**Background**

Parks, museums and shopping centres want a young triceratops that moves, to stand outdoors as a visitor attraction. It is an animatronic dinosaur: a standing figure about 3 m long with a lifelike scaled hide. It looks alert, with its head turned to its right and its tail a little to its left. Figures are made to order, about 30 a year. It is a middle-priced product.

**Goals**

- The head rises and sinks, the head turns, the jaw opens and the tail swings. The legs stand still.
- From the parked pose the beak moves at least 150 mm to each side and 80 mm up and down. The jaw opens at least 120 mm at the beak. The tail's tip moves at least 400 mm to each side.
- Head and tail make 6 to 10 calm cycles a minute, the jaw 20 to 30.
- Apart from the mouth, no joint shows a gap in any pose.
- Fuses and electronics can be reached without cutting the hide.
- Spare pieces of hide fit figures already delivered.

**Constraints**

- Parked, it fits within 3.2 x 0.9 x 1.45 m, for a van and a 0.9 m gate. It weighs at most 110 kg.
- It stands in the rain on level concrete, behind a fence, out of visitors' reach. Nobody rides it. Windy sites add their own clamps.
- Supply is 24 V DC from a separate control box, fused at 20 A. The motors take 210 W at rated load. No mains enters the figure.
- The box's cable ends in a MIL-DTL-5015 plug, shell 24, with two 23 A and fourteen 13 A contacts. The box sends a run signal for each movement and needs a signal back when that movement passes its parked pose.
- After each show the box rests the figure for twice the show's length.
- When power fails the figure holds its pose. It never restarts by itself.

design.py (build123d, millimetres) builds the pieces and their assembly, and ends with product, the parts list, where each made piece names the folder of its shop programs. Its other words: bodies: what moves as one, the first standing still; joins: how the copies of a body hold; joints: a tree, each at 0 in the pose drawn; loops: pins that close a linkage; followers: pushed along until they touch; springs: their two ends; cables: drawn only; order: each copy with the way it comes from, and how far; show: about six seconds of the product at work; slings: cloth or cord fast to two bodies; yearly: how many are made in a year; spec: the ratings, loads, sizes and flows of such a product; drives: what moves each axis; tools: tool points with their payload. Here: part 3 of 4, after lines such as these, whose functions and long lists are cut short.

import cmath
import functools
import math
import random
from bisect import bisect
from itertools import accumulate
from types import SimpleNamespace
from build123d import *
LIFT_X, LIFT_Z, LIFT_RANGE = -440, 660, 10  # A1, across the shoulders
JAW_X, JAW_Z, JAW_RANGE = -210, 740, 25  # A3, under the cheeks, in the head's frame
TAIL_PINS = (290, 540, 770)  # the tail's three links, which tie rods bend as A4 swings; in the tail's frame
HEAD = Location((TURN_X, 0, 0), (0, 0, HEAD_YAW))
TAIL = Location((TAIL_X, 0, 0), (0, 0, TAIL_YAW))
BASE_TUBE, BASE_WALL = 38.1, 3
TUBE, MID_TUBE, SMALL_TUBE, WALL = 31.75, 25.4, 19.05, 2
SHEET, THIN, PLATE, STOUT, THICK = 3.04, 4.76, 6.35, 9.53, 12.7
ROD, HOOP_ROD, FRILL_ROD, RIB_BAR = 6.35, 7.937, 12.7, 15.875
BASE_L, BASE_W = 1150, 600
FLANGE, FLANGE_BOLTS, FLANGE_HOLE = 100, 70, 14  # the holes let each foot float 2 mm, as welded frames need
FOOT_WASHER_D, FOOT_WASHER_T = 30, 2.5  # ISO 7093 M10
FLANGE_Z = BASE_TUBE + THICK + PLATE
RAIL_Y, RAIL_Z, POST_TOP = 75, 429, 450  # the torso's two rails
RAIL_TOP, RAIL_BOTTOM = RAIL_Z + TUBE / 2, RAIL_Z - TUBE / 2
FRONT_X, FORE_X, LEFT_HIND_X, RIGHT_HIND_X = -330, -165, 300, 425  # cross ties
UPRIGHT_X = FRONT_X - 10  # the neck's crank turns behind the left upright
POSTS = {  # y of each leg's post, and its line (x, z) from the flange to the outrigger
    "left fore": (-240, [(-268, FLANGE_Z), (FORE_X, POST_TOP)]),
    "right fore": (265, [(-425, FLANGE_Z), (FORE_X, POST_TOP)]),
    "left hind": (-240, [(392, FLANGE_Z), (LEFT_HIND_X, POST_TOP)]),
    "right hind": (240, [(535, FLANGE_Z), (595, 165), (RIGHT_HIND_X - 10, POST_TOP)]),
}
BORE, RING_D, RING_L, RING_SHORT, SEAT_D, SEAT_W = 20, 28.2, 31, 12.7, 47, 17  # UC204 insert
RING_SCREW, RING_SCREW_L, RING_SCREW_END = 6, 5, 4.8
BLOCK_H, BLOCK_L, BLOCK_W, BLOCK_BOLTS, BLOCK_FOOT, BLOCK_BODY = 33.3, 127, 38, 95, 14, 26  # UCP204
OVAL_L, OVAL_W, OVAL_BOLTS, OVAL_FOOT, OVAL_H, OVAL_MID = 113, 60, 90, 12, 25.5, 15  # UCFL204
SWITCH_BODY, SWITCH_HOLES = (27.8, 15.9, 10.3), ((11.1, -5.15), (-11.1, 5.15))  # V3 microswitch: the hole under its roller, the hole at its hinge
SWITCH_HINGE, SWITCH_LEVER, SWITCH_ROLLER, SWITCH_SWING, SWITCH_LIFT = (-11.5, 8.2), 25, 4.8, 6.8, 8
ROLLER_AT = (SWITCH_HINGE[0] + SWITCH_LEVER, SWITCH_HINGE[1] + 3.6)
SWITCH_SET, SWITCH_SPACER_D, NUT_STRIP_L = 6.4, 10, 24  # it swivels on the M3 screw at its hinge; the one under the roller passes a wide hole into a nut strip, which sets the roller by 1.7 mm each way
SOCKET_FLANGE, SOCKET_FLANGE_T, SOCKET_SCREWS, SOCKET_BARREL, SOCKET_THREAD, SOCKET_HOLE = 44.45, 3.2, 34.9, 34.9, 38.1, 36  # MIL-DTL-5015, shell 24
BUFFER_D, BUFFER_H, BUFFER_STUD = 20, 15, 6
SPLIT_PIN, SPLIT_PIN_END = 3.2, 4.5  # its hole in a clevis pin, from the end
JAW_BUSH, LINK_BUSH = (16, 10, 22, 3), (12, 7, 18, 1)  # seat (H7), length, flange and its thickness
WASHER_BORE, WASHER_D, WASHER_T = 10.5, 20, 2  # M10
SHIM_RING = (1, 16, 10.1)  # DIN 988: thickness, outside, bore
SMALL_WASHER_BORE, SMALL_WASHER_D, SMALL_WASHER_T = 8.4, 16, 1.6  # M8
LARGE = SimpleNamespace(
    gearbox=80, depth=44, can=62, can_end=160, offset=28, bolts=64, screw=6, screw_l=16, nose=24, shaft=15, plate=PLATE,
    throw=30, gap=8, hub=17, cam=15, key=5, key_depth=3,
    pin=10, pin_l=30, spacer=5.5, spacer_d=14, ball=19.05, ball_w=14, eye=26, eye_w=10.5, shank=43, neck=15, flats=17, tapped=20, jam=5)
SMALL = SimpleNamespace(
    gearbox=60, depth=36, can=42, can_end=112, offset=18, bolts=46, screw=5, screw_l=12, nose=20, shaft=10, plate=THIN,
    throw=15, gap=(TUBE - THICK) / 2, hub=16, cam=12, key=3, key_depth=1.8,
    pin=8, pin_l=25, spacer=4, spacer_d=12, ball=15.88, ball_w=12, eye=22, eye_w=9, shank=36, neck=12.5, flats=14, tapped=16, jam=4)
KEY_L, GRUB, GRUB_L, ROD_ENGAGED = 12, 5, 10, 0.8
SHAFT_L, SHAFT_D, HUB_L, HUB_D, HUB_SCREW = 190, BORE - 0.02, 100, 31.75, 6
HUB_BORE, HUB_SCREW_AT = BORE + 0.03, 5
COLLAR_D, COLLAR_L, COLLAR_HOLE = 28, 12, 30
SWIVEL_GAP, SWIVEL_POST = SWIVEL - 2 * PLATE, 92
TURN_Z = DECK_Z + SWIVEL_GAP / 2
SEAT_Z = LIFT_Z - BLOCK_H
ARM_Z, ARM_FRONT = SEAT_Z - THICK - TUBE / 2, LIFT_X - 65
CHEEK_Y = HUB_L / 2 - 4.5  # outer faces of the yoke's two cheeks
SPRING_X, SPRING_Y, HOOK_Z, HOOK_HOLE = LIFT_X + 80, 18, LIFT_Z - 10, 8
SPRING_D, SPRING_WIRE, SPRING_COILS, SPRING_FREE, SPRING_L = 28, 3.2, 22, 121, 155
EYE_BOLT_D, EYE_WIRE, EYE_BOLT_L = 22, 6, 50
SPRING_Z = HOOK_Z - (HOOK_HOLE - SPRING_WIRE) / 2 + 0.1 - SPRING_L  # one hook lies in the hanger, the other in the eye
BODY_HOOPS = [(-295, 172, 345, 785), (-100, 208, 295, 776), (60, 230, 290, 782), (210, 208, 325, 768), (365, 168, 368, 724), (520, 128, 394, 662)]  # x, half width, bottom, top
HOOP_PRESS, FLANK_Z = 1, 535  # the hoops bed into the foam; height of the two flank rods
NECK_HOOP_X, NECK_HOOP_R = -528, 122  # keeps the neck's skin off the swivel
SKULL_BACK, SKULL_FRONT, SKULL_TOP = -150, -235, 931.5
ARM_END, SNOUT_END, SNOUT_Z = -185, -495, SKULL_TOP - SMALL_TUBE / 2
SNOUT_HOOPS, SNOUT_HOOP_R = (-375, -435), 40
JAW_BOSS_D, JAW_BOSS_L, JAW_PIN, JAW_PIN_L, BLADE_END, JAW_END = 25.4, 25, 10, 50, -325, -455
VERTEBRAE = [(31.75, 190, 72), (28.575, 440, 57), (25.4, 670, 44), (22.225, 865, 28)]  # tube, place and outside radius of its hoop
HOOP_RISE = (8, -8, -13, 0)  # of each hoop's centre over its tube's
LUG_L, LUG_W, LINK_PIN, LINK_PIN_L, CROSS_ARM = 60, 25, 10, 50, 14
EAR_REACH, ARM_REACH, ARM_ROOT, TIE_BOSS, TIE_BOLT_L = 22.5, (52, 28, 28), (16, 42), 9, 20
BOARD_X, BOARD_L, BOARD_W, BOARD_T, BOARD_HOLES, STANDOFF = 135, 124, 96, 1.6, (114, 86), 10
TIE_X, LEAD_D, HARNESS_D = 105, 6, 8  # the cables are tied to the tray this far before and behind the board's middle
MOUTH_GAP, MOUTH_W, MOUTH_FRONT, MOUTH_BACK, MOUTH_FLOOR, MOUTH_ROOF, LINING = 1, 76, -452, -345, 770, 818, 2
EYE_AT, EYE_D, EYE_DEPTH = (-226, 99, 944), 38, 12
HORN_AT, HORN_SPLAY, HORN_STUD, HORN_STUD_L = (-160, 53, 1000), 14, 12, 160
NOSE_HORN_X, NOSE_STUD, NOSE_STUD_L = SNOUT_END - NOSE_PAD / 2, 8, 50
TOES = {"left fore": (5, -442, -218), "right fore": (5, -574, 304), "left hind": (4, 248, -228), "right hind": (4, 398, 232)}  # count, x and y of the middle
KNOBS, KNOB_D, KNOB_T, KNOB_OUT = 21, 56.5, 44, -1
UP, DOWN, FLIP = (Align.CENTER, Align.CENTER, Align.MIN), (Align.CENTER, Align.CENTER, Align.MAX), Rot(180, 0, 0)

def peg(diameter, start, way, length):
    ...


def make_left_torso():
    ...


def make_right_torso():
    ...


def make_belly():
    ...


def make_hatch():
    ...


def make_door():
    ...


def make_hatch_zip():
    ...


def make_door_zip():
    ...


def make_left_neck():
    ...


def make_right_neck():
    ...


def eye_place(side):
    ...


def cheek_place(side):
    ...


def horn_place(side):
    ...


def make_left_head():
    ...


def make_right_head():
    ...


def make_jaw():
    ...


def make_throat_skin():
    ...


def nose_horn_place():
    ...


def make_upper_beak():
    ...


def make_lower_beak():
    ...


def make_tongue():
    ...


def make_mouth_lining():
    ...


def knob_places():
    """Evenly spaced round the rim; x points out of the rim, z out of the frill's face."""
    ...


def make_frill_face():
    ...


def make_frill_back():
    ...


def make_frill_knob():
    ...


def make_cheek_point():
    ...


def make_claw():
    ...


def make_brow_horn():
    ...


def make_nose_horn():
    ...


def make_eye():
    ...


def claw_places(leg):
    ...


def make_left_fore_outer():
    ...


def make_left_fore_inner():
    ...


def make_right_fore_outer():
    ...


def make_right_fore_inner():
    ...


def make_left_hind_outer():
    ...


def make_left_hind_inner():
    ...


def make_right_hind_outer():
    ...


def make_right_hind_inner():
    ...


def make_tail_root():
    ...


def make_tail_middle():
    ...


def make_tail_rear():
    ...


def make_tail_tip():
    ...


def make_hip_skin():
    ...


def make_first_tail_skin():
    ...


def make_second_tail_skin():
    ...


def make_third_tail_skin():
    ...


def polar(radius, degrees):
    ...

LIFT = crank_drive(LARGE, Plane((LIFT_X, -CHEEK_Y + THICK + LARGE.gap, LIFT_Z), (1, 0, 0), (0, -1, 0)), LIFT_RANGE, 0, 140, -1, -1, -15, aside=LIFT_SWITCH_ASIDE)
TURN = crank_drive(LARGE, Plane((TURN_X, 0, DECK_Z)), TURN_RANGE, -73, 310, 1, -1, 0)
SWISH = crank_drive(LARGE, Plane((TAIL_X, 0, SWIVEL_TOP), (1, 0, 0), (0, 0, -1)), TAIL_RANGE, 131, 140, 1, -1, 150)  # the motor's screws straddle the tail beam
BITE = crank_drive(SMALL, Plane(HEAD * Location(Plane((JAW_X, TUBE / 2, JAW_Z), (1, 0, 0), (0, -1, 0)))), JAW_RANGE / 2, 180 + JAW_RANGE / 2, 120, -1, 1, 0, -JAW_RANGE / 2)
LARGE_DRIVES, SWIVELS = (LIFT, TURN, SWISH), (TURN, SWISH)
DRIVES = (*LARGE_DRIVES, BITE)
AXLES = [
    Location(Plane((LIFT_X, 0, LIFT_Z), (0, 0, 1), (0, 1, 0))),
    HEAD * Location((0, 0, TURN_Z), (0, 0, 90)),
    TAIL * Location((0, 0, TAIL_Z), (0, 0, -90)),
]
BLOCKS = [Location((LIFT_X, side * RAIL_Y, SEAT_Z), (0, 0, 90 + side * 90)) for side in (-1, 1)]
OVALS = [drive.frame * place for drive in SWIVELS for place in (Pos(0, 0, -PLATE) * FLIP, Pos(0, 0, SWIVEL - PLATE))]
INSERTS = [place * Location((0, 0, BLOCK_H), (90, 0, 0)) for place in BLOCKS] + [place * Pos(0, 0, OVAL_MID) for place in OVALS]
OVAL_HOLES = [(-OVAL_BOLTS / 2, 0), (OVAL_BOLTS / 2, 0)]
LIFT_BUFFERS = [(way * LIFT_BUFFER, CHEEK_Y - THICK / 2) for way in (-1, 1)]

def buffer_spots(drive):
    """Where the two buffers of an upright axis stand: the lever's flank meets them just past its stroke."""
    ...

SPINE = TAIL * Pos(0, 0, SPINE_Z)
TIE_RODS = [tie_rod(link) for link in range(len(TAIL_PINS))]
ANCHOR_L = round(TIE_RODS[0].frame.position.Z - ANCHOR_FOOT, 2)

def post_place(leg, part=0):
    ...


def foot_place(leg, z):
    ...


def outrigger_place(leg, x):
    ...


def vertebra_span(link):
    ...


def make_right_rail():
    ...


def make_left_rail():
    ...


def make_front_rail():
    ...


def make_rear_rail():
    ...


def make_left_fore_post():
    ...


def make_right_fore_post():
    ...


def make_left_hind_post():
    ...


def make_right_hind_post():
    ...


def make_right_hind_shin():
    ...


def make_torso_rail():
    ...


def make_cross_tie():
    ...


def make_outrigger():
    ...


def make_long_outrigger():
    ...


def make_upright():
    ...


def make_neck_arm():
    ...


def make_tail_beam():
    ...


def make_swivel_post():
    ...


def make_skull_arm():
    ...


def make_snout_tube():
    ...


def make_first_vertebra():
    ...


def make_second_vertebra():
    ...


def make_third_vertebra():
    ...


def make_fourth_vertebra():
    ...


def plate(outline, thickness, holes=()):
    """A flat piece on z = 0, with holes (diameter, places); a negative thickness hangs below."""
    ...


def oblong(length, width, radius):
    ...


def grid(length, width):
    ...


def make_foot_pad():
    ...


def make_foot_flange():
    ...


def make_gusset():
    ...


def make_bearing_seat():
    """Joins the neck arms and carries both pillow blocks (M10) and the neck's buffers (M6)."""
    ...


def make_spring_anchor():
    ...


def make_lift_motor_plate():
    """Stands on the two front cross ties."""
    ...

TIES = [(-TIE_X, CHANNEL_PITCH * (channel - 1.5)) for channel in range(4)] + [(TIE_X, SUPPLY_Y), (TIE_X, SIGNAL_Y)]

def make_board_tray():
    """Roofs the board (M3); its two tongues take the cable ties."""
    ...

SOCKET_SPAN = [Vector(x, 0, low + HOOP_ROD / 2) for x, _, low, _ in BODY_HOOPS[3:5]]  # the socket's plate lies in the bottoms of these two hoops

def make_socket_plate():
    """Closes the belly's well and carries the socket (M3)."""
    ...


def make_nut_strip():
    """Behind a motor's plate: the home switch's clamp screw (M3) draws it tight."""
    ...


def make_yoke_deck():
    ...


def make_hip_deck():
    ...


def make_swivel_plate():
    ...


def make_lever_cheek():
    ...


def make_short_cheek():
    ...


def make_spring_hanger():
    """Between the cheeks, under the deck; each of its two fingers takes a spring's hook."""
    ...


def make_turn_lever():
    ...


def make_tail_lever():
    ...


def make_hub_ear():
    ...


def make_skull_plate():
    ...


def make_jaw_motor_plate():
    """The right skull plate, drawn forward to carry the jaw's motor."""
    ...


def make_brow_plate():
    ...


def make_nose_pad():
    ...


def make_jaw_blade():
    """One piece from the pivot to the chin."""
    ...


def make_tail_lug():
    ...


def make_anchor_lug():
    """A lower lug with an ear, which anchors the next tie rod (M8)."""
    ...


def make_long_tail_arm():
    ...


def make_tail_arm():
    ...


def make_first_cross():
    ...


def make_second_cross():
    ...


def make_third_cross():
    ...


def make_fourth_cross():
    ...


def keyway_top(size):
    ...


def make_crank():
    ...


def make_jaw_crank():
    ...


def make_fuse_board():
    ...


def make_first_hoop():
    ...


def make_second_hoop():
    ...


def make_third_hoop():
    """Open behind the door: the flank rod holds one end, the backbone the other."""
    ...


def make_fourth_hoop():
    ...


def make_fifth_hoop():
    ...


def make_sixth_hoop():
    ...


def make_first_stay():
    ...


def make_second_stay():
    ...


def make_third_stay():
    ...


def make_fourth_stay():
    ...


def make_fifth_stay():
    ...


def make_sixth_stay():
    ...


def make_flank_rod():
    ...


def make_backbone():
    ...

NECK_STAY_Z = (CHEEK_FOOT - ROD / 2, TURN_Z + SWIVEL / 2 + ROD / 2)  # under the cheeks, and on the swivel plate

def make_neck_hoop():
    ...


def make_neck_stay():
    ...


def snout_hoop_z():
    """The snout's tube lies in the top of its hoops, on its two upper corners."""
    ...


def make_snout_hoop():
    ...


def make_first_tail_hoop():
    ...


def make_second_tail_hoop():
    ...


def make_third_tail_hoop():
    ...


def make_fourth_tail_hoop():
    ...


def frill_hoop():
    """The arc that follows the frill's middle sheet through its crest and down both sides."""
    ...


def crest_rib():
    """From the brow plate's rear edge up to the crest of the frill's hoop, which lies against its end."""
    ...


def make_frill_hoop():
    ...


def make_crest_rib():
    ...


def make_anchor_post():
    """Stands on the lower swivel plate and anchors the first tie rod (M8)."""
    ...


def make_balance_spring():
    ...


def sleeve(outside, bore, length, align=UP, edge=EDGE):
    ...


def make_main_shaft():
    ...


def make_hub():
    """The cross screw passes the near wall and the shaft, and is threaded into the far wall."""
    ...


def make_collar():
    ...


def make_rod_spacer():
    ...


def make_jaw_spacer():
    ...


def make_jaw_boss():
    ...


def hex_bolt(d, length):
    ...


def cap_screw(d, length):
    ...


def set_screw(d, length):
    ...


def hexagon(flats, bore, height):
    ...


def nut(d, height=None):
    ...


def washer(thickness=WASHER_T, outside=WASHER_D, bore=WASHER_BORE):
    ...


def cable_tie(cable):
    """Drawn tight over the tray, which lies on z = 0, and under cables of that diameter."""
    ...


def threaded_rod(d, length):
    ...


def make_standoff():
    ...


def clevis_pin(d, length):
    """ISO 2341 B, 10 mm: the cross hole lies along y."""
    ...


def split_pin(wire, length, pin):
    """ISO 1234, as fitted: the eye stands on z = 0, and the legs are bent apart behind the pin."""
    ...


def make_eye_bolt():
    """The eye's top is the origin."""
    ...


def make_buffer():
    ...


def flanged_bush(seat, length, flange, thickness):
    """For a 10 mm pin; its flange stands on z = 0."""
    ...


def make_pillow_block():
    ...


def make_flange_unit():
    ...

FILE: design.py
RING_SCREWS = [Pos(0, 0, RING_L - RING_SHORT - RING_SCREW_END) * Rot(0, 0, turn) * Pos(SHAFT_D / 2 + RING_SCREW_L, 0, 0) * Rot(0, 90, 0) for turn in (30, 150)]


def make_inner_ring():
    """Its two grub screws, at the long end, lock it on the shaft."""
    with BuildPart() as part:
        with Locations((0, 0, -RING_SHORT)):
            add(sleeve(RING_D, BORE, RING_L))
        with Locations(*RING_SCREWS):
            Cylinder(RING_SCREW / 2, RING_SCREW_L + 2, align=DOWN, mode=Mode.SUBTRACT)
    return part.part


def motor_plug(size):
    """Where the lead enters the back of the gearbox, in the motor's coordinates."""
    return Vector(0, 0, -size.depth - 8)


def gear_motor(size):
    """Mounting face on z = 0, shaft toward +z, motor toward -x."""
    axis_z = -size.can / 2 - 1
    with BuildPart() as case:
        with Locations((0, 0, -5)):
            Cylinder(size.gearbox / 2, size.depth - 5, align=DOWN)
        chamfer(case.edges().sort_by(Axis.Z)[0], 4)
        with PolarLocations(size.bolts / 2, 3):
            Cylinder(size.screw + 1, 12, align=DOWN)
        with Locations((0, 0, size.plate)):
            Cylinder(size.nose / 2, size.plate + 6, align=DOWN)
        add(peg(0.45 * size.can, (size.gearbox / 3, -size.offset, -size.depth / 2 - 2), (-1, 0, 0), size.gearbox))  # the worm's tunnel
        add(peg(size.can, (-size.gearbox / 2 - 3, -size.offset, axis_z), (-1, 0, 0), size.can_end - size.gearbox / 2 - 9))
        add(peg(size.can / 3, (8 - size.can_end, -size.offset, axis_z), (-1, 0, 0), 8))
        with Locations(motor_plug(size)):
            Box(22, 14, 9, align=UP)
        with PolarLocations(size.bolts / 2, 3):
            Cylinder(size.screw / 2, 2 * size.screw, align=DOWN, mode=Mode.SUBTRACT)
        with Locations((0, 0, -20)):
            Cylinder(size.shaft / 2 + 1.55, 40, align=UP, mode=Mode.SUBTRACT)
    return case.part


def key(size):
    """ISO 773 form B, in the crank's coordinates."""
    with BuildPart() as part:
        with BuildSketch(Plane.YZ.offset(size.key_depth - size.shaft / 2)), Locations((0, THICK / 2 + 0.3)):
            Rectangle(size.key, KEY_L)
        extrude(amount=-size.key)
    return part.part


def motor_shaft(size):
    """A shoulder carries the crank."""
    shoulder = size.plate + size.gap
    with BuildPart() as shaft:
        with Locations((0, 0, -19.9)):
            Cylinder(size.shaft / 2 + 1.5, shoulder + 19.9, align=UP)
        Cylinder(size.shaft / 2, shoulder + THICK + 1, align=UP)
        with Locations((0, 0, shoulder)):
            add(key(size), mode=Mode.SUBTRACT)
    return shaft.part


def rod_end(size):
    """The ball's centre is the origin, its bore lies along y, the tapped shank points down."""
    with BuildPart() as body:
        Cylinder(size.eye / 2, size.eye_w, rotation=(90, 0, 0))
        with Locations((0, 0, -size.shank)):
            Cylinder(size.neck / 2, size.shank - size.eye / 2 + 1.5, align=UP)
            add(hexagon(size.flats, size.pin, 0.65 * size.pin))
            Cylinder(size.pin / 2, size.tapped, align=UP, mode=Mode.SUBTRACT)
        Sphere(size.ball / 2 + 0.03, mode=Mode.SUBTRACT)
    return body.part


def rod_ball(size):
    with BuildPart() as part:
        Sphere(size.ball / 2, rotation=(90, 0, 0))
        Box(size.eye, size.ball_w, size.eye, mode=Mode.INTERSECT)
        Cylinder(size.pin / 2, size.ball, rotation=(90, 0, 0), mode=Mode.SUBTRACT)
    return part.part


def make_home_switch():
    length, height, thickness = SWITCH_BODY
    with BuildPart() as body:
        Box(length, height, thickness, align=UP)
        with Locations(*[(*SWITCH_HINGE, z) for z in (1.2, thickness - 1.2)]):
            Box(3, 2.4, 2.4)  # ears of the lever's pin
        with Locations((*SWITCH_HINGE, thickness / 2)):
            Cylinder(0.8, thickness - 2, mode=Mode.SUBTRACT)
        with Locations(*SWITCH_HOLES):
            Hole(3.1 / 2)
        with Locations((length / 2 + 3, 4.5, thickness / 2), (length / 2 + 3, -1.5, thickness / 2)):
            Box(8, 0.5, 4.8)
    return body.part


def make_switch_lever():
    """As the crank's nose holds it pressed."""
    middle = SWITCH_BODY[2] / 2
    with BuildPart() as lever:
        with Locations((*SWITCH_HINGE, middle)):
            Cylinder(0.7, SWITCH_BODY[2] - 2.2)
            with Locations((SWITCH_LEVER / 2, 0.65)):
                Box(SWITCH_LEVER, 0.5, 4.4)
            with Locations((SWITCH_LEVER - 1, 1.4)):
                Box(2, 2, 4.4)
        with Locations((*ROLLER_AT, middle)):
            Cylinder(SWITCH_ROLLER / 2, 3.2)
    return lever.part


def make_base_socket():
    """MIL-DTL-5015 box receptacle, insert 24-7: flange on z = 0, keyed barrel outward, two heavy pins and fourteen light ones."""
    with BuildPart() as socket:
        add(plate(oblong(SOCKET_FLANGE, SOCKET_FLANGE, 4), SOCKET_FLANGE_T, [(3.7, grid(SOCKET_SCREWS, SOCKET_SCREWS))]))
        Cylinder(SOCKET_THREAD / 2, 24, align=UP)
        Cylinder(SOCKET_BARREL / 2, 12, align=DOWN)
        with Locations((0, 0, 8)):
            Cylinder(16.5, 16, align=UP, mode=Mode.SUBTRACT)
            with PolarLocations(11.5, 14):
                Cylinder(0.8, 12, align=UP)
            with PolarLocations(4, 2):
                Cylinder(1.2, 12, align=UP)
            with Locations((0, 16, 0)):
                Box(2.5, 2, 16, align=UP)
    return socket.part


# ---------------------------------------------------------------- places
ALONG_Y, STAND, ON_EDGE = Rot(0, 0, 90), Rot(0, -90, 0), Rot(90, 0, 0)
CORNER_X, CORNER_Y = (BASE_L - BASE_TUBE) / 2, (BASE_W - BASE_TUBE) / 2
SOCKET = Location(Plane((SOCKET_SPAN[0] + SOCKET_SPAN[1]) / 2, SOCKET_SPAN[1] - SOCKET_SPAN[0], (SOCKET_SPAN[1] - SOCKET_SPAN[0]).cross(Vector(0, -1, 0)))) * Pos(0, 0, -HOOP_ROD / 2 - 0.2)  # it faces down
BOARD = Pos(BOARD_X, 0, RAIL_TOP - STANDOFF) * FLIP  # its parts face the hatch
JAW_AXIS = HEAD * Location((JAW_X, 0, JAW_Z), (90, 0, 0))
SIDES = (-1, 1)


def link_pin_top(link):
    return SPINE * Pos(TAIL_PINS[link], 0, VERTEBRAE[link][0] / 2 + THIN) * ALONG_Y


def link_fork(link):
    return VERTEBRAE[link][0] + THIN + (PLATE if link < 2 else THIN)


def link_shims(link):
    """Washers that take up the pin's spare length between the lower lug and the split pin. The first pin has room for a shim ring only."""
    fork = link_fork(link)
    count = int((LINK_PIN_L - SPLIT_PIN_END - SPLIT_PIN / 2 - fork) / WASHER_T)
    return [link_pin_top(link) * Pos(0, 0, -fork - WASHER_T * k) * FLIP for k in range(count)]


def split_pin_place(head, length):
    return head * Pos(0, 0, SPLIT_PIN_END - length) * ON_EDGE * Pos(0, 0, JAW_PIN / 2 - 1)


def on_vertebra(link, back=0):
    return SPINE * Pos(VERTEBRAE[link][1] - back, 0, HOOP_RISE[link]) * Rot(0, 90, 0)


def stay_place(number):
    return Location((BODY_HOOPS[number][0] + HOOP_ROD * (-1 if number in (3, 4) else 1), 0, RAIL_BOTTOM - HOOP_ROD / 2), (90, 0, 0))


def grub_place(drive):
    return drive.crank * Pos(0.2 - keyway_top(drive.size) - GRUB_L, 0, THICK / 2) * STAND


def rod_place(drive):
    return drive.ends[0] * Pos(0, 0, (drive.rod_l - (drive.ends[1].position - drive.ends[0].position).length) / 2)


def jam_nut_places(drive):
    return [end * Pos(0, 0, -drive.size.shank) * FLIP for end in drive.ends]


def pin_bolt_places(drive):
    return [pin * Pos(0, 0, drive.size.spacer + drive.size.ball_w) for pin in drive.pins]


def copies(piece, places):
    return [place * piece for place in places]


if __name__ == "__main__":
    foot_bolts = [foot_place(leg, FLANGE_Z) * Pos(x, y) for leg in POSTS for x, y in grid(FLANGE_BOLTS, FLANGE_BOLTS)]
    block_bolts = [Pos(LIFT_X + x, y, SEAT_Z + BLOCK_FOOT) for x, y in grid(BLOCK_BOLTS, 2 * RAIL_Y)]
    oval_bolts = [unit * Pos(*hole) for unit in OVALS for hole in OVAL_HOLES]
    spring_feet = [Pos(SPRING_X, side * SPRING_Y, 0) for side in SIDES]
    jaw_pin, rib = JAW_AXIS * Pos(0, 0, TUBE / 2 + THIN), crest_rib()
    assembly = Compound(children=[
        Location((-CORNER_X, -CORNER_Y, BASE_TUBE / 2)) * make_left_rail(),  # Left rail-1
        Location((CORNER_X, -CORNER_Y, BASE_TUBE / 2), (0, 0, 90)) * make_rear_rail(),  # Rear rail-1
        Location((CORNER_X, CORNER_Y, BASE_TUBE / 2), (0, 0, 180)) * make_right_rail(),  # Right rail-1
        Location((-CORNER_X, CORNER_Y, BASE_TUBE / 2), (0, 0, 270)) * make_front_rail(),  # Front rail-1
        *copies(make_foot_pad(), [foot_place(leg, BASE_TUBE) for leg in POSTS]),  # Foot pad
        *copies(make_foot_flange(), [foot_place(leg, BASE_TUBE + THICK) for leg in POSTS]),  # Foot flange
        *copies(hex_bolt(10, 20), [place * Pos(0, 0, FOOT_WASHER_T) for place in foot_bolts]),  # Foot bolt
        *copies(washer(FOOT_WASHER_T, FOOT_WASHER_D), foot_bolts),  # Washer
        *copies(washer(2 * WASHER_T), block_bolts),  # Thick washer
        post_place("left fore") * make_left_fore_post(),  # Left fore post-1
        post_place("right fore") * make_right_fore_post(),  # Right fore post-1
        post_place("left hind") * make_left_hind_post(),  # Left hind post-1
        post_place("right hind") * make_right_hind_post(),  # Right hind post-1
        post_place("right hind", 1) * make_right_hind_shin(),  # Right hind shin-1
        *copies(make_torso_rail(), [Pos(UPRIGHT_X - TUBE / 2, side * RAIL_Y, RAIL_Z) for side in SIDES]),  # Torso rail
        *copies(make_cross_tie(), [Pos(x, TUBE / 2 - RAIL_Y, RAIL_Z) * ALONG_Y for x in (FRONT_X, FORE_X, LEFT_HIND_X, RIGHT_HIND_X)]),  # Cross tie
        *copies(make_outrigger(), [outrigger_place("left fore", FORE_X), outrigger_place("left hind", LEFT_HIND_X), outrigger_place("right hind", RIGHT_HIND_X)]),  # Outrigger
        outrigger_place("right fore", FORE_X) * make_long_outrigger(),  # Long outrigger-1
        *copies(make_upright(), [Location(Plane((UPRIGHT_X, side * RAIL_Y, RAIL_TOP), (0, 0, 1), (0, 1, 0))) for side in SIDES]),  # Upright
        *copies(make_neck_arm(), [Location(Plane((UPRIGHT_X, side * RAIL_Y, ARM_Z), (-1, 0, 0), (0, 1, 0))) for side in SIDES]),  # Neck arm
        *copies(make_gusset(), [Pos(UPRIGHT_X - TUBE / 2, side * RAIL_Y + THIN / 2, ARM_Z - TUBE / 2) * ON_EDGE for side in SIDES]),  # Gusset
        Pos(LIFT_X, 0, SEAT_Z - THICK) * make_bearing_seat(),  # Bearing seat-1
        Pos(SPRING_X, 0, RAIL_TOP) * make_spring_anchor(),  # Spring anchor-1
        LIFT.frame * make_lift_motor_plate(),  # Lift motor plate-1
        Pos(BOARD_X, 0, RAIL_TOP) * make_board_tray(),  # Board tray-1
        Pos(RIGHT_HIND_X + TUBE / 2, 0, RAIL_Z) * make_tail_beam(),  # Tail beam-1
        *copies(make_swivel_plate(), [TURN.frame * Pos(0, 0, SWIVEL_GAP), SWISH.frame * Location((0, 0, SWIVEL_GAP), (0, 0, 180))]),  # Swivel plate
        *copies(make_swivel_post(), [TURN.frame * Pos(SWIVEL_POST, 0, 0) * STAND, SWISH.frame * Pos(-SWIVEL_POST, 0, 0) * STAND]),  # Swivel post
        SWISH.frame * make_hip_deck(),  # Hip deck-1
        Pos(BODY_HOOPS[0][0], 0, 0) * make_first_hoop(),  # First hoop-1
        Pos(BODY_HOOPS[1][0], 0, 0) * make_second_hoop(),  # Second hoop-1
        Pos(BODY_HOOPS[2][0], 0, 0) * make_third_hoop(),  # Third hoop-1
        Pos(BODY_HOOPS[3][0], 0, 0) * make_fourth_hoop(),  # Fourth hoop-1
        Pos(BODY_HOOPS[4][0], 0, 0) * make_fifth_hoop(),  # Fifth hoop-1
        Pos(BODY_HOOPS[5][0], 0, 0) * make_sixth_hoop(),  # Sixth hoop-1
        stay_place(0) * make_first_stay(),  # First stay-1
        stay_place(1) * make_second_stay(),  # Second stay-1
        stay_place(2) * make_third_stay(),  # Third stay-1
        stay_place(3) * make_fourth_stay(),  # Fourth stay-1
        stay_place(4) * make_fifth_stay(),  # Fifth stay-1
        stay_place(5) * make_sixth_stay(),  # Sixth stay-1
        *copies(make_flank_rod(), [Location((0, 0, FLANK_Z), (turn, 0, 0)) for turn in (180, 0)]),  # Flank rod
        ON_EDGE * make_backbone(),  # Backbone-1
        SOCKET * make_socket_plate(),  # Socket plate-1
        SOCKET * make_base_socket(),  # Base socket-1
        *copies(cap_screw(3, 8), [SOCKET * Pos(x, y, SOCKET_FLANGE_T) for x, y in grid(SOCKET_SCREWS, SOCKET_SCREWS)]),  # Socket screw

        *copies(make_hub(), AXLES),  # Hub
        *copies(make_main_shaft(), AXLES),  # Main shaft
        *copies(cap_screw(HUB_SCREW, 35), [axle * Location((HUB_D / 2, 0, HUB_SCREW_AT), (0, 90, 0)) for axle in AXLES]),  # Hub screw
        *copies(make_collar(), [insert * Pos(0, 0, -RING_SHORT - COLLAR_L - 0.05) for insert in INSERTS]),  # Collar
        *copies(make_inner_ring(), INSERTS[:2]),  # Block ring
        *copies(make_inner_ring(), INSERTS[2:]),  # Flange ring
        *copies(set_screw(RING_SCREW, RING_SCREW_L), [insert * place for insert in INSERTS[:2] for place in RING_SCREWS]),  # Block screw
        *copies(set_screw(RING_SCREW, RING_SCREW_L), [insert * place for insert in INSERTS[2:] for place in RING_SCREWS]),  # Flange screw
        *copies(make_pillow_block(), BLOCKS),  # Pillow block
        *copies(hex_bolt(10, 30), [place * Pos(0, 0, 2 * WASHER_T) for place in block_bolts]),  # Block bolt
        *copies(make_flange_unit(), OVALS),  # Flange unit
        *copies(hex_bolt(10, 20), [place * Pos(0, 0, OVAL_FOOT) for place in oval_bolts]),  # Flange bolt
        *copies(make_buffer(), [Pos(LIFT_X + x, y, SEAT_Z) for x, y in LIFT_BUFFERS] + [drive.frame * place for drive in SWIVELS for place in buffer_spots(drive)]),  # Buffer

        TURN.frame * make_yoke_deck(),  # Yoke deck-1
        LIFT.lever * make_lever_cheek(),  # Lever cheek-1
        Pos(LIFT_X, CHEEK_Y, LIFT_Z) * ON_EDGE * make_short_cheek(),  # Short cheek-1
        Pos(SPRING_X - SHEET / 2, 0, HOOK_Z) * ALONG_Y * ON_EDGE * make_spring_hanger(),  # Spring hanger-1

        Location((NECK_HOOP_X, 0, sum(NECK_STAY_Z) / 2), (0, 90, 0)) * make_neck_hoop(),  # Neck hoop-1
        *copies(make_neck_stay(), [Pos(NECK_HOOP_X + ROD, 0, z) * ON_EDGE for z in NECK_STAY_Z]),  # Neck stay
        *copies(make_balance_spring(), [foot * Pos(0, 0, SPRING_Z) for foot in spring_feet]),  # Balance spring
        *copies(make_eye_bolt(), [foot * Pos(0, 0, SPRING_Z + SPRING_WIRE / 2 + EYE_WIRE) * ALONG_Y for foot in spring_feet]),  # Eye bolt
        *copies(nut(8), [foot * place for foot in spring_feet for place in (Pos(0, 0, RAIL_TOP + PLATE), Pos(0, 0, RAIL_TOP) * FLIP)]),  # Eye nut

        TURN.lever * make_turn_lever(),  # Turn lever-1
        SWISH.lever * make_tail_lever(),  # Tail lever-1
        *copies(make_hub_ear(), [frame * Pos(0, 0, z) for frame in (HEAD * Location((0, 0, TURN_Z), (0, 0, 180)), SPINE) for z in (-TUBE / 2 - THIN, TUBE / 2)]),  # Hub ear
        HEAD * Pos(ARM_END, 0, TURN_Z) * make_skull_arm(),  # Skull arm-1
        BITE.frame * Pos(0, 0, TUBE + THIN) * make_skull_plate(),  # Skull plate-1
        BITE.frame * make_jaw_motor_plate(),  # Jaw motor plate-1
        HEAD * Pos(HORN_AT[0], 0, SKULL_TOP) * make_brow_plate(),  # Brow plate-1
        HEAD * Pos(SNOUT_END, 0, SNOUT_Z) * make_snout_tube(),  # Snout tube-1
        HEAD * nose_horn_place() * Pos(0, 0, -THICK) * make_nose_pad(),  # Nose pad-1
        *copies(make_snout_hoop(), [HEAD * Location((x, 0, snout_hoop_z()), (0, 90, 0)) for x in SNOUT_HOOPS]),  # Snout hoop
        HEAD * Location(Plane(rib.start, rib.way, (0, -1, 0))) * make_crest_rib(),  # Crest rib-1
        HEAD * frill_hoop().place * make_frill_hoop(),  # Frill hoop-1
        *copies(threaded_rod(HORN_STUD, HORN_STUD_L), [HEAD * Pos(HORN_AT[0], side * HORN_AT[1], SKULL_TOP + HORN_STUD_L) for side in SIDES]),  # Horn stud
        HEAD * nose_horn_place() * Pos(0, 0, NOSE_STUD_L - THICK) * threaded_rod(NOSE_STUD, NOSE_STUD_L),  # Nose stud-1

        BITE.lever * make_jaw_blade(),  # Jaw blade-1
        JAW_AXIS * make_jaw_boss(),  # Jaw boss-1
        *copies(flanged_bush(*JAW_BUSH), [JAW_AXIS * turn * Pos(0, 0, JAW_BOSS_L / 2) for turn in (Rot(), FLIP)]),  # Jaw bush
        jaw_pin * clevis_pin(JAW_PIN, JAW_PIN_L),  # Jaw pin-1
        JAW_AXIS * Pos(0, 0, -TUBE / 2 - THIN) * FLIP * washer(),  # Jaw washer-1

        SPINE * Pos(vertebra_span(0)[0], 0, 0) * make_first_vertebra(),  # First vertebra-1
        on_vertebra(0, SHEET / 2) * make_first_cross(),  # First cross-1
        on_vertebra(0) * Rot(0, 0, 45) * make_first_tail_hoop(),  # First tail hoop-1
        SPINE * Pos(vertebra_span(1)[0], 0, 0) * make_second_vertebra(),  # Second vertebra-1
        on_vertebra(1, SHEET / 2) * make_second_cross(),  # Second cross-1
        on_vertebra(1) * Rot(0, 0, 45) * make_second_tail_hoop(),  # Second tail hoop-1
        SPINE * Pos(vertebra_span(2)[0], 0, 0) * make_third_vertebra(),  # Third vertebra-1
        on_vertebra(2, SHEET / 2) * make_third_cross(),  # Third cross-1
        on_vertebra(2) * Rot(0, 0, 45) * make_third_tail_hoop(),  # Third tail hoop-1
        SPINE * Pos(vertebra_span(3)[0], 0, 0) * make_fourth_vertebra(),  # Fourth vertebra-1
        on_vertebra(3, SHEET / 2) * make_fourth_cross(),  # Fourth cross-1
        on_vertebra(3) * Rot(0, 0, 45) * make_fourth_tail_hoop(),  # Fourth tail hoop-1
        *copies(make_tail_lug(), [*(SPINE * Pos(x, 0, size / 2) for x, (size, *_) in zip(TAIL_PINS, VERTEBRAE)), SPINE * Pos(TAIL_PINS[2], 0, -VERTEBRAE[2][0] / 2 - THIN)]),  # Tail lug
        *copies(make_anchor_lug(), [SPINE * Pos(x, 0, -size / 2 - PLATE) for x, (size, *_) in zip(TAIL_PINS[:2], VERTEBRAE)]),  # Anchor lug
        SPINE * Pos(TAIL_PINS[0], 0, VERTEBRAE[1][0] / 2) * make_long_tail_arm(),  # Long tail arm-1
        *copies(make_tail_arm(), [SPINE * Pos(x, 0, -size / 2 - STOUT) for x, (size, *_) in zip(TAIL_PINS[1:], VERTEBRAE[2:])]),  # Tail arm
        *copies(flanged_bush(*LINK_BUSH), [SPINE * Pos(x, 0) * turn * Pos(0, 0, size / 2) for x, (size, *_) in zip(TAIL_PINS, VERTEBRAE[1:]) for turn in (FLIP, Rot())]),  # Link bush
        *copies(clevis_pin(LINK_PIN, LINK_PIN_L), [link_pin_top(link) for link in range(3)]),  # Link pin
        *copies(washer(), [place for link in range(3) for place in link_shims(link)]),  # Link shim
        link_pin_top(0) * Pos(0, 0, -link_fork(0)) * FLIP * washer(*SHIM_RING),  # Shim ring-1
        *copies(split_pin(2.8, 20, JAW_PIN - 2), [*(split_pin_place(link_pin_top(link), LINK_PIN_L) for link in range(3)), split_pin_place(jaw_pin, JAW_PIN_L)]),  # Split pin
        TIE_RODS[0].pins[0] * Pos(0, 0, -ANCHOR_L / 2) * make_anchor_post(),  # Anchor post-1
        rod_place(TIE_RODS[0]) * threaded_rod(SMALL.pin, TIE_RODS[0].rod_l),  # First tie rod-1
        rod_place(TIE_RODS[1]) * threaded_rod(SMALL.pin, TIE_RODS[1].rod_l),  # Second tie rod-1
        rod_place(TIE_RODS[2]) * threaded_rod(SMALL.pin, TIE_RODS[2].rod_l),  # Third tie rod-1
        *copies(rod_end(SMALL), [end for tie in TIE_RODS for end in tie.ends]),  # Tie rod end
        *copies(rod_ball(SMALL), [end for tie in TIE_RODS for end in tie.ends]),  # Tie rod ball
        *copies(nut(SMALL.pin, SMALL.jam), [place for tie in TIE_RODS for place in jam_nut_places(tie)]),  # Tie rod nut
        *copies(washer(SMALL_WASHER_T, SMALL_WASHER_D, SMALL_WASHER_BORE), [pin for tie in TIE_RODS for pin in tie.pins]),  # Tie rod washer
        *copies(hex_bolt(SMALL.pin, TIE_BOLT_L), [pin * Pos(0, 0, SMALL_WASHER_T + SMALL.ball_w) for tie in TIE_RODS for pin in tie.pins]),  # Tie rod bolt

        *copies(gear_motor(LARGE), [drive.motor for drive in LARGE_DRIVES]),  # Gear motor
        *copies(motor_shaft(LARGE), [drive.shaft for drive in LARGE_DRIVES]),  # Motor shaft
        *copies(cap_screw(LARGE.screw, LARGE.screw_l), [place for drive in LARGE_DRIVES for place in drive.screws]),  # Motor screw
        *copies(key(LARGE), [drive.crank for drive in LARGE_DRIVES]),  # Key
        *copies(make_crank(), [drive.crank for drive in LARGE_DRIVES]),  # Crank
        *copies(make_rod_spacer(), [pin for drive in LARGE_DRIVES for pin in drive.pins]),  # Rod spacer
        *copies(rod_end(LARGE), [end for drive in LARGE_DRIVES for end in drive.ends]),  # Rod end
        *copies(rod_ball(LARGE), [end for drive in LARGE_DRIVES for end in drive.ends]),  # Rod ball
        *copies(nut(LARGE.pin, LARGE.jam), [place for drive in LARGE_DRIVES for place in jam_nut_places(drive)]),  # Jam nut
        *copies(hex_bolt(LARGE.pin, LARGE.pin_l), [place for drive in LARGE_DRIVES for place in pin_bolt_places(drive)]),  # Rod bolt
        *copies(threaded_rod(LARGE.pin, LIFT.rod_l), [rod_place(LIFT), rod_place(SWISH)]),  # Short rod
        rod_place(TURN) * threaded_rod(LARGE.pin, TURN.rod_l),  # Long rod-1
        BITE.motor * gear_motor(SMALL),  # Jaw motor-1
        BITE.shaft * motor_shaft(SMALL),  # Jaw motor shaft-1
        *copies(cap_screw(SMALL.screw, SMALL.screw_l), BITE.screws),  # Jaw motor screw
        BITE.crank * key(SMALL),  # Jaw key-1
        BITE.crank * make_jaw_crank(),  # Jaw crank-1
        *copies(make_jaw_spacer(), BITE.pins),  # Jaw spacer
        *copies(rod_end(SMALL), BITE.ends),  # Jaw rod end
        *copies(rod_ball(SMALL), BITE.ends),  # Jaw rod ball
        *copies(nut(SMALL.pin, SMALL.jam), jam_nut_places(BITE)),  # Jaw jam nut
        *copies(hex_bolt(SMALL.pin, SMALL.pin_l), pin_bolt_places(BITE)),  # Jaw rod bolt
        rod_place(BITE) * threaded_rod(SMALL.pin, BITE.rod_l),  # Jaw rod-1
        *copies(set_screw(GRUB, GRUB_L), [grub_place(drive) for drive in DRIVES]),  # Grub screw
        *copies(make_home_switch(), [drive.switch for drive in DRIVES]),  # Home switch
        *copies(make_switch_lever(), [drive.switch_lever for drive in DRIVES]),  # Switch lever
        *copies(sleeve(SWITCH_SPACER_D, 3.2, SWITCH_LIFT, edge=0), [foot for drive in DRIVES for foot in drive.switch_feet]),  # Switch spacer
        *copies(cap_screw(3, 25), [drive.switch * Pos(*SWITCH_HOLES[1], SWITCH_BODY[2]) for drive in DRIVES]),  # Switch screw
        *copies(cap_screw(3, 30), [drive.switch * Pos(*SWITCH_HOLES[0], SWITCH_BODY[2]) for drive in DRIVES]),  # Clamp screw
        *copies(make_nut_strip(), [drive.switch_feet[0] * Pos(0, 0, -drive.size.plate) * ALONG_Y for drive in DRIVES]),  # Nut strip
        BOARD * make_fuse_board(),  # Fuse board-1
        *copies(make_standoff(), [BOARD * Pos(x, y, -STANDOFF) for x, y in grid(*BOARD_HOLES)]),  # Standoff
        *copies(cap_screw(3, 6), [BOARD * Pos(x, y, BOARD_T) for x, y in grid(*BOARD_HOLES)]),  # Board screw
        *copies(cable_tie(LEAD_D), [Pos(BOARD_X + x, y, RAIL_TOP) for x, y in TIES[:4]]),  # Lead tie
        *copies(cable_tie(HARNESS_D), [Pos(BOARD_X + x, y, RAIL_TOP) for x, y in TIES[4:]]),  # Harness tie

        Location() * make_belly(),  # Belly-1
        Location() * make_hatch(),  # Hatch-1
        Location() * make_hatch_zip(),  # Hatch zip-1
        Location() * make_door(),  # Door-1
        Location() * make_door_zip(),  # Door zip-1
        Location() * make_left_torso(),  # Left torso-1
        Location() * make_right_torso(),  # Right torso-1
        Location() * make_left_fore_outer(),  # Left fore outer-1
        Location() * make_left_fore_inner(),  # Left fore inner-1
        Location() * make_right_fore_outer(),  # Right fore outer-1
        Location() * make_right_fore_inner(),  # Right fore inner-1
        Location() * make_left_hind_outer(),  # Left hind outer-1
        Location() * make_left_hind_inner(),  # Left hind inner-1
        Location() * make_right_hind_outer(),  # Right hind outer-1
        Location() * make_right_hind_inner(),  # Right hind inner-1
        *copies(make_claw(), [place for leg in TOES for place in claw_places(leg)]),  # Claw
        Location() * make_left_neck(),  # Left neck-1
        Location() * make_right_neck(),  # Right neck-1
        HEAD * make_left_head(),  # Left head-1
        HEAD * make_right_head(),  # Right head-1
        HEAD * make_frill_face(),  # Frill face-1
        HEAD * make_frill_back(),  # Frill back-1
        *copies(make_frill_knob(), [HEAD * place for place in knob_places()]),  # Frill knob
        *copies(make_cheek_point(), [HEAD * cheek_place(side) for side in SIDES]),  # Cheek point
        *copies(make_brow_horn(), [HEAD * horn_place(side) for side in SIDES]),  # Brow horn
        HEAD * nose_horn_place() * make_nose_horn(),  # Nose horn-1
        *copies(make_eye(), [HEAD * eye_place(side) for side in SIDES]),  # Eye
        HEAD * make_upper_beak(),  # Upper beak-1
        HEAD * make_jaw(),  # Jaw-1
        HEAD * make_throat_skin(),  # Throat skin-1
        HEAD * make_lower_beak(),  # Lower beak-1
        HEAD * make_tongue(),  # Tongue-1
        *copies(make_mouth_lining(), [HEAD * Pos((MOUTH_FRONT + MOUTH_BACK) / 2, 0, z) for z in (MOUTH_FLOOR, MOUTH_ROOF - LINING)]),  # Mouth lining
        TAIL * make_tail_root(),  # Tail root-1
        TAIL * make_tail_middle(),  # Tail middle-1
        TAIL * make_tail_rear(),  # Tail rear-1
        TAIL * make_tail_tip(),  # Tail tip-1
        TAIL * make_hip_skin(),  # Hip skin-1
        TAIL * make_first_tail_skin(),  # First tail skin-1
        TAIL * make_second_tail_skin(),  # Second tail skin-1
        TAIL * make_third_tail_skin(),  # Third tail skin-1
    ])


# ---------------------------------------------------------------- product
STEEL, STRONG, BRIGHT_BAR, SKIN = "mild steel S235", "structural steel S355", "free-cutting steel 11SMnPb30", "rubber EPDM"
BLACK, PRIMER, ZINC = "black paint", "#7d3b2c paint", "zinc steel"
HIDE, LEG, BELLY, NECK, FACE, CHIN = "#76504c paint", "#744a4b paint", "#82615e paint", "#87695f paint", "#6f6479 paint", "#c2b29c paint"
FRILL, BONE, BEAK, HORN, NAIL, FLESH = "#857f98 paint", "#d9d8dc paint", "#414a58 paint", "#8d929c paint", "#8e9bbd paint", "#b8505a paint"
ORDINALS = ("First", "Second", "Third", "Fourth", "Fifth", "Sixth")
LEGS = [leg.capitalize() for leg in POSTS]
AXES = dict(zip(("lift", "turn", "tail", "jaw"), DRIVES))
LINKS = ("tail middle", "tail rear", "tail tip")
TAIL_BODIES = ("frame", "tail root", *LINKS)
SLEEVES = [f"{name.capitalize()}-1" for name in TAIL_BODIES[1:]]
TAIL_SKINS = ["Hip skin-1", *(f"{nth} tail skin-1" for nth in ORDINALS[:3])]


def at(place, point=(0, 0, 0)):
    return list((place * Pos(point)).position)


def way(place, direction=(0, 0, 1)):
    return list(Vector(at(place, direction)) - place.position)


def made(material, finish, *names):
    return {name: {"folder": name.lower().replace(" ", "_"), "material": material, "finish": finish} for name in names}


def bought(name, material, finish, grams, *threads):
    return {"bought": name, "material": material, "finish": finish, "grams": grams, **({"threads": list(threads)} if threads else {})}


def thread(male, d, start, end):
    return {"male": male, "d": d, "pitch": {3: 0.5, 5: 0.8, 6: 1, 8: 1.25, 10: 1.5}[d], "from": list(start), "to": list(end)}


def motor_threads(size):
    feet = [polar(size.bolts / 2, 120 * k) for k in range(3)]
    return [thread(False, size.screw, (foot.real, foot.imag, 0), (foot.real, foot.imag, -2 * size.screw)) for foot in feet]


def rod_end_thread(size):
    return thread(False, size.pin, (0, 0, -size.shank), (0, 0, size.tapped - size.shank))


def of(name, *numbers):
    """Copies of a piece, by number."""
    return [f"{name}-{number}" for number in numbers or (1,)]


def run(name, first, last):
    return of(name, *range(first, last + 1))


def one(*names):
    return [f"{name}-1" for name in names]


def drive_copies(k):
    """The copies of drive k (0 lift, 1 turn, 2 tail, 3 jaw), by their use."""
    large, n = k < 3, k + 1 if k < 3 else 1
    pair = (2 * n - 1, 2 * n)
    return SimpleNamespace(
        motor=of("Gear motor" if large else "Jaw motor", n), shaft=of("Motor shaft" if large else "Jaw motor shaft", n),
        screws=run("Motor screw" if large else "Jaw motor screw", 3 * n - 2, 3 * n), key=of("Key" if large else "Jaw key", n),
        crank=of("Crank" if large else "Jaw crank", n), grub=of("Grub screw", k + 1), spacers=of("Rod spacer" if large else "Jaw spacer", *pair),
        ends=of("Rod end" if large else "Jaw rod end", *pair), balls=of("Rod ball" if large else "Jaw rod ball", *pair),
        nuts=of("Jam nut" if large else "Jaw jam nut", *pair), bolts=of("Rod bolt" if large else "Jaw rod bolt", *pair),
        rod=[("Short rod-1", "Long rod-1", "Short rod-2", "Jaw rod-1")[k]], switch=of("Home switch", k + 1), lever=of("Switch lever", k + 1),
        switch_spacers=of("Switch spacer", 2 * k + 1, 2 * k + 2), switch_screws=of("Switch screw", k + 1) + of("Clamp screw", k + 1), strip=of("Nut strip", k + 1))


def tie_copies(link):
    """The copies of a tie rod, by their use; each pair from the anchor to the arm."""
    ends, balls, nuts, spacers, bolts = (of(f"Tie rod {name}", 2 * link + 1, 2 * link + 2) for name in ("end", "ball", "nut", "washer", "bolt"))
    return SimpleNamespace(rod=one(f"{ORDINALS[link]} tie rod"), ends=ends, balls=balls, nuts=nuts, spacers=spacers, bolts=bolts)


KITS = dict(zip(AXES, map(drive_copies, range(4))))
CARRIERS = {"lift": ("frame", "yoke"), "turn": ("yoke", "head"), "tail": ("frame", "tail root"), "jaw": ("head", "jaw")}  # motor's link, lever's link
TIE_KITS = {name: tie_copies(link) for link, name in enumerate(LINKS)}  # by the link that each bends
RODS = {**KITS, **TIE_KITS}


def fixed_kit(axis):
    kit = KITS[axis]
    return kit.motor + kit.screws + kit.switch + kit.switch_spacers + kit.switch_screws + kit.strip


def pin_kit(axis, end):
    kit = RODS[axis]
    return [kit.spacers[end], kit.balls[end], kit.bolts[end]]


def axle(n):
    return of("Hub", n) + of("Main shaft", n) + of("Hub screw", n) + of("Collar", 2 * n - 1, 2 * n)


def inner_ring(unit, n):
    return of(f"{unit} ring", n) + of(f"{unit} screw", 2 * n - 1, 2 * n)


def vertebra_copies(link):
    tube, cross, hoop = (f"{ORDINALS[link]} {name}-1" for name in ("vertebra", "cross", "tail hoop"))
    lugs = [("Anchor lug-1", "Anchor lug-2", "Tail lug-4")[link], f"Tail lug-{link + 1}"] if link < 3 else []
    return tube, cross, hoop, lugs, ([], one("Long tail arm"), of("Tail arm", 1), of("Tail arm", 2))[link]


def link_bushes(link):
    return of("Link bush", 2 * link - 1, 2 * link)


def shim_copies(link):
    before = sum(len(link_shims(k)) for k in range(link))
    return [f"Link shim-{before + k + 1}" for k in range(len(link_shims(link)))] or one("Shim ring")


def link_body(link):
    tube, cross, hoop, lugs, arm = vertebra_copies(link)
    pinned = of("Link pin", link + 1) + of("Split pin", link + 1) + shim_copies(link) if lugs else []
    bent_by = link_bushes(link) + pin_kit(LINKS[link - 1], 1) if arm else []
    anchors = pin_kit(LINKS[link + 1], 0) if link < 2 else []
    return [tube, cross, hoop, *lugs, *arm, *pinned, *bent_by, *anchors, SLEEVES[link], TAIL_SKINS[link]]


def joined(how, first, *others):
    return [[first, other, how] for other in others]


def hinge(name, on, moves, place, axis, **more):
    return {"name": name, "type": "hinge", "on": on, "moves": moves, "at": at(place), "axis": way(place, axis), **more}


def put(names, direction=(0, 0, 1), travel=60, frame=Location(), then=()):
    """One step of the order; `then` goes on outward, by straight moves, to where the copies start."""
    if then:
        return {"put": names, "path": [[travel * part for part in way(frame, direction)], *map(list, then)]}
    return {"put": names, "from": way(frame, direction), "travel": travel}


def group(name, first, *steps):
    return {"group": name, "steps": [{"put": [first]}, *steps]}


LARGE_RPM, LARGE_NM, SMALL_RPM, SMALL_NM = 8, 12, 25, 3
CYCLE = 60 / LARGE_RPM
LARGE_MOTOR = f"worm gear motor 24 V 60 W, 300:1, {LARGE_RPM} rpm, {LARGE_NM} N m, IP65, with thermal cut-out"
SMALL_MOTOR = f"worm gear motor 24 V 30 W, 100:1, {SMALL_RPM} rpm, {SMALL_NM} N m, IP65, with thermal cut-out"
PILLOW, OVAL = "sealed pillow block bearing P204, 20 mm bore", "sealed two-bolt flange bearing FL204, 20 mm bore"
END_M10, END_M8 = "rod end SI10T/K, M10 female", "rod end SI8T/K, M8 female"
MICROSWITCH = "lever microswitch V3, roller lever 25 mm, 10 A 250 V, sealed"
RING_THREADS = [thread(False, RING_SCREW, at(place, (0, 0, -1)), at(place, (0, 0, -RING_SCREW_L))) for place in RING_SCREWS]
RING_SCREW_THREAD = thread(True, RING_SCREW, (0, 0, 0), (0, 0, -RING_SCREW_L))
PIECES = {
    **made(STEEL, BLACK, "Left rail", "Right rail", "Front rail", "Rear rail", "Foot pad"),
    **made(STEEL, PRIMER, "Foot flange", *(f"{leg} post" for leg in LEGS), "Right hind shin", "Torso rail", "Cross tie", "Outrigger", "Long outrigger",
           "Upright", "Neck arm", "Gusset", "Bearing seat", "Spring anchor", "Lift motor plate", "Board tray", "Tail beam", "Swivel plate", "Swivel post", "Hip deck", "Flank rod", "Socket plate",
           "Hub", "Yoke deck", "Lever cheek", "Short cheek", "Spring hanger", "Neck hoop", "Neck stay", "Turn lever", "Tail lever", "Hub ear",
           "Skull arm", "Skull plate", "Jaw motor plate", "Brow plate", "Snout tube", "Nose pad", "Snout hoop", "Crest rib",
           "Jaw blade", "Jaw boss", *(f"{nth} {name}" for nth in ORDINALS[:4] for name in ("vertebra", "cross", "tail hoop")), "Tail lug", "Anchor lug", "Long tail arm", "Tail arm", "Anchor post"),
    **made(STRONG, PRIMER, *(f"{nth} {name}" for nth in ORDINALS for name in ("hoop", "stay")), "Backbone", "Frill hoop"),
    **made(STEEL, ZINC, "Nut strip"),
    **made(STRONG, ZINC, "Crank", "Jaw crank"),
    **made(BRIGHT_BAR, ZINC, "Collar", "Rod spacer", "Jaw spacer"),
    **made("steel C45", "bright steel", "Main shaft"),
    **made("spring steel", ZINC, "Balance spring"),
    **made("FR4", "green", "Fuse board"),
    # Once the hide is glued up, its seams are taped and all of it is covered with stretch cloth bedded in 1 mm of silicone, then coloured.
    **made("foam", HIDE, "Left torso", "Right torso", "Door", "Tail root", "Tail middle", "Tail rear", "Tail tip"),
    **made("foam", BELLY, "Belly", "Hatch"),
    **made("foam", LEG, *(f"{leg} {half}" for leg in LEGS for half in ("outer", "inner"))),
    # They stretch by about a quarter. They drag on A1 to A4 with about 7, 16, 7 and 16 N m at the end of the stroke, where the cranks have most leverage.
    **made(SKIN, NECK.replace("paint", "rubber"), "Left neck", "Right neck"),
    **made(SKIN, CHIN.replace("paint", "rubber"), "Throat skin"),
    **made(SKIN, HIDE.replace("paint", "rubber"), "Hip skin", *(f"{nth} tail skin" for nth in ORDINALS[:3])),
    **made("foam", FACE, "Left head", "Right head"),
    **made("foam", CHIN, "Jaw"),
    **made("foam", FRILL, "Frill face", "Frill back"),
    **made("foam", BONE, "Frill knob", "Cheek point"),
    **made("foam", BEAK, "Upper beak", "Lower beak"),
    **made("foam", NAIL, "Claw"),
    **made("foam", FLESH, "Tongue"),
    **made("rubber EPDM", "#b8505a rubber", "Mouth lining"),
    **made("foam", HORN, "Brow horn", "Nose horn"),
    "Eye": bought(f"glass reptile eye, {EYE_D} mm, flat back", "glass", "#cfd6b4 glass", 48),  # sold with its dark pupil painted in
    "Gear motor": bought(LARGE_MOTOR, "aluminium A380", "black paint", 2100, *motor_threads(LARGE)),
    "Motor shaft": bought(LARGE_MOTOR, "steel", "bright steel", 90),
    "Jaw motor": bought(SMALL_MOTOR, "aluminium A380", "black paint", 900, *motor_threads(SMALL)),
    "Jaw motor shaft": bought(SMALL_MOTOR, "steel", "bright steel", 50),
    "Pillow block": bought(PILLOW, "cast iron", "green paint", 588),
    "Block ring": bought(PILLOW, "bearing steel 100Cr6", "bright steel", 72, *RING_THREADS),
    "Block screw": bought(PILLOW, "steel", "blackened steel", 0.9, RING_SCREW_THREAD),
    "Flange unit": bought(OVAL, "cast iron", "green paint", 388),
    "Flange ring": bought(OVAL, "bearing steel 100Cr6", "bright steel", 72, *RING_THREADS),
    "Flange screw": bought(OVAL, "steel", "blackened steel", 0.9, RING_SCREW_THREAD),
    "Rod end": bought(END_M10, ZINC, ZINC, 55, rod_end_thread(LARGE)),
    "Rod ball": bought(END_M10, "bearing steel", "chrome", 17),
    "Jaw rod end": bought(END_M8, ZINC, ZINC, 32, rod_end_thread(SMALL)),
    "Jaw rod ball": bought(END_M8, "bearing steel", "chrome", 10),
    "Tie rod end": bought(END_M8, ZINC, ZINC, 32, rod_end_thread(SMALL)),
    "Tie rod ball": bought(END_M8, "bearing steel", "chrome", 10),
    "Home switch": bought(MICROSWITCH, "pbt", "black plastic", 6.1),
    "Switch lever": bought(MICROSWITCH, "stainless steel 304", "stainless steel", 0.8),
    "Base socket": bought("circular connector MIL-DTL-5015, shell 24, insert 24-7, 2 pins 23 A and 14 pins 13 A, box mount, sealed", "aluminium", "black anodised aluminium", 55),
    "Buffer": bought("rubber buffer 20 x 15, one stud M6 x 6", "rubber", "black rubber", 12, thread(True, BUFFER_STUD, (0, 0, 0), (0, 0, -BUFFER_STUD))),
    "Door zip": bought("waterproof spiral zip, size 5, cut to 800", "nylon", "black plastic", 24),
    "Hatch zip": bought("waterproof spiral zip, size 5, cut to 520", "nylon", "black plastic", 16),
    "Eye bolt": bought("bent eye bolt M8 x 50", "steel", ZINC, 32, thread(True, 8, (0, 0, -EYE_BOLT_D - 5), (0, 0, -EYE_BOLT_D - EYE_BOLT_L))),
    "Key": bought("square-ended key 5 x 5 x 12", "steel C45", "bright steel", 2.4),
    "Jaw key": bought("square-ended key 3 x 3 x 12", "steel C45", "bright steel", 0.85),
    "Jaw bush": bought("flanged sintered bush 10 x 16 x 10, flange 22 x 3", "sintered bronze SINT-A50, oil-soaked", "bronze", 11.6),
    "Jaw pin": bought("clevis pin ISO2341 B 10 x 50, 3.2 mm cross hole, zinc-plated", "free-cutting steel", ZINC, 38),
    "Link pin": bought("clevis pin ISO2341 B 10 x 50, 3.2 mm cross hole, zinc-plated", "free-cutting steel", ZINC, 38),
    "Split pin": bought("split pin 3.2 x 20, pushed home and opened", "mild steel", ZINC, 1.4),
    "Thick washer": bought("washer M10, 10.5 x 20 x 4", "steel", ZINC, 7),
    "Shim ring": bought("shim ring DIN 988, 10 x 16 x 1", "steel", ZINC, 0.95),
    "Lead tie": bought("nylon tie, 2.5 wide, drawn tight round two leads", "nylon", "black plastic", 0.2),
    "Harness tie": bought("nylon tie, 2.5 wide, drawn tight round the harness", "nylon", "black plastic", 0.2),
    "Link bush": bought("flanged plain bush 10 x 12 x 7, flange 18, plastic", "filled pa6 with solid lubricant", "dark grey plastic", 0.56),
    "Washer": bought("large or penny washer ISO7093 M10, 30 x 2.5, zinc steel", "steel", ZINC, 12),
    "Switch spacer": bought("round spacer M3 x 8, bore 3.2, outside 10, nylon", "nylon", "white plastic", 0.6),
    "Standoff": bought("brass pillar M3 x 10, stud 6", "brass", "brass", 2.2,
                       thread(True, 3, (0, 0, 0), (0, 0, -6)), thread(False, 3, (0, 0, STANDOFF), (0, 0, 3))),
    # Screws and studs are class 8.8, zinc-plated; those in tapped holes go in with thread locker, which no join lists
    **{name: {"bought": size} for name, size in {
        "Foot bolt": "ISO4017 M10x20", "Block bolt": "ISO4017 M10x30", "Flange bolt": "ISO4017 M10x20", "Rod bolt": "ISO4017 M10x30", "Jaw rod bolt": "ISO4017 M8x25",
        "Socket screw": "ISO4762 M3x8", "Hub screw": "ISO4762 M6x35", "Motor screw": "ISO4762 M6x16", "Jaw motor screw": "ISO4762 M5x12",
        "Switch screw": "ISO4762 M3x25", "Clamp screw": "ISO4762 M3x30", "Board screw": "ISO4762 M3x6", "Grub screw": "ISO4026 M5x10",
        "Eye nut": "ISO4032 M8", "Jam nut": "ISO4035 M10", "Jaw jam nut": "ISO4035 M8", "Jaw washer": "ISO7089 M10", "Link shim": "ISO7089 M10",
        "Tie rod nut": "ISO4035 M8", "Tie rod washer": "ISO7089 M8", "Tie rod bolt": f"ISO4017 M8x{TIE_BOLT_L}", **{f"{nth} tie rod": f"ROD M8x{tie.rod_l}" for nth, tie in zip(ORDINALS, TIE_RODS)},
        "Horn stud": f"ROD M{HORN_STUD}x{HORN_STUD_L}", "Nose stud": f"ROD M8x{NOSE_STUD_L}",
        "Short rod": f"ROD M10x{LIFT.rod_l:g}", "Long rod": f"ROD M10x{TURN.rod_l:g}", "Jaw rod": f"ROD M8x{BITE.rod_l:g}"}.items()},
}

BODIES = {
    "frame": one("Left rail"),
    "yoke": axle(1) + inner_ring("Block", 1) + inner_ring("Block", 2) + one("Yoke deck", "Swivel plate", "Swivel post", "Lever cheek", "Short cheek", "Spring hanger", "Neck hoop", "Left neck", "Right neck")
    + run("Neck stay", 1, 2) + run("Flange unit", 1, 2) + run("Flange bolt", 1, 4) + run("Buffer", 3, 4) + pin_kit("lift", 1) + fixed_kit("turn"),
    "head": axle(2) + inner_ring("Flange", 1) + inner_ring("Flange", 2) + run("Hub ear", 1, 2) + pin_kit("turn", 1) + fixed_kit("jaw") + run("Frill knob", 1, KNOBS) + of("Mouth lining", 2) + of("Split pin", 4)
    + one("Turn lever", "Skull arm", "Skull plate", "Jaw motor plate", "Brow plate", "Snout tube", "Nose pad", "Crest rib", "Frill hoop", "Nose stud", "Jaw pin", "Jaw washer",
          "Left head", "Right head", "Frill face", "Frill back", "Nose horn", "Upper beak")
    + [copy for name in ("Snout hoop", "Horn stud", "Cheek point", "Brow horn", "Eye") for copy in of(name, 1, 2)],
    "jaw": one("Jaw blade", "Jaw boss", "Jaw", "Throat skin", "Lower beak", "Tongue", "Mouth lining") + run("Jaw bush", 1, 2) + pin_kit("jaw", 1),
    "tail root": axle(3) + inner_ring("Flange", 3) + inner_ring("Flange", 4) + run("Hub ear", 3, 4) + one("Tail lever") + pin_kit("tail", 1) + link_body(0),
    **{name: link_body(link + 1) for link, name in enumerate(LINKS)},
    **{f"{axis} crank": kit.shaft + kit.key + kit.crank + kit.grub + pin_kit(axis, 0) for axis, kit in KITS.items()},
    **{f"{axis} rod": kit.rod + kit.ends + kit.nuts for axis, kit in RODS.items()},
    **{f"{axis} switch": kit.lever for axis, kit in KITS.items()},
}

HOOPS, STAYS = ([f"{nth} {name}-1" for nth in ORDINALS] for name in ("hoop", "stay"))
LEG_TOPS = one("Left fore post", "Right fore post", "Left hind post", "Right hind shin")
OUTRIGGERS = ["Outrigger-1", "Long outrigger-1", "Outrigger-2", "Outrigger-3"]
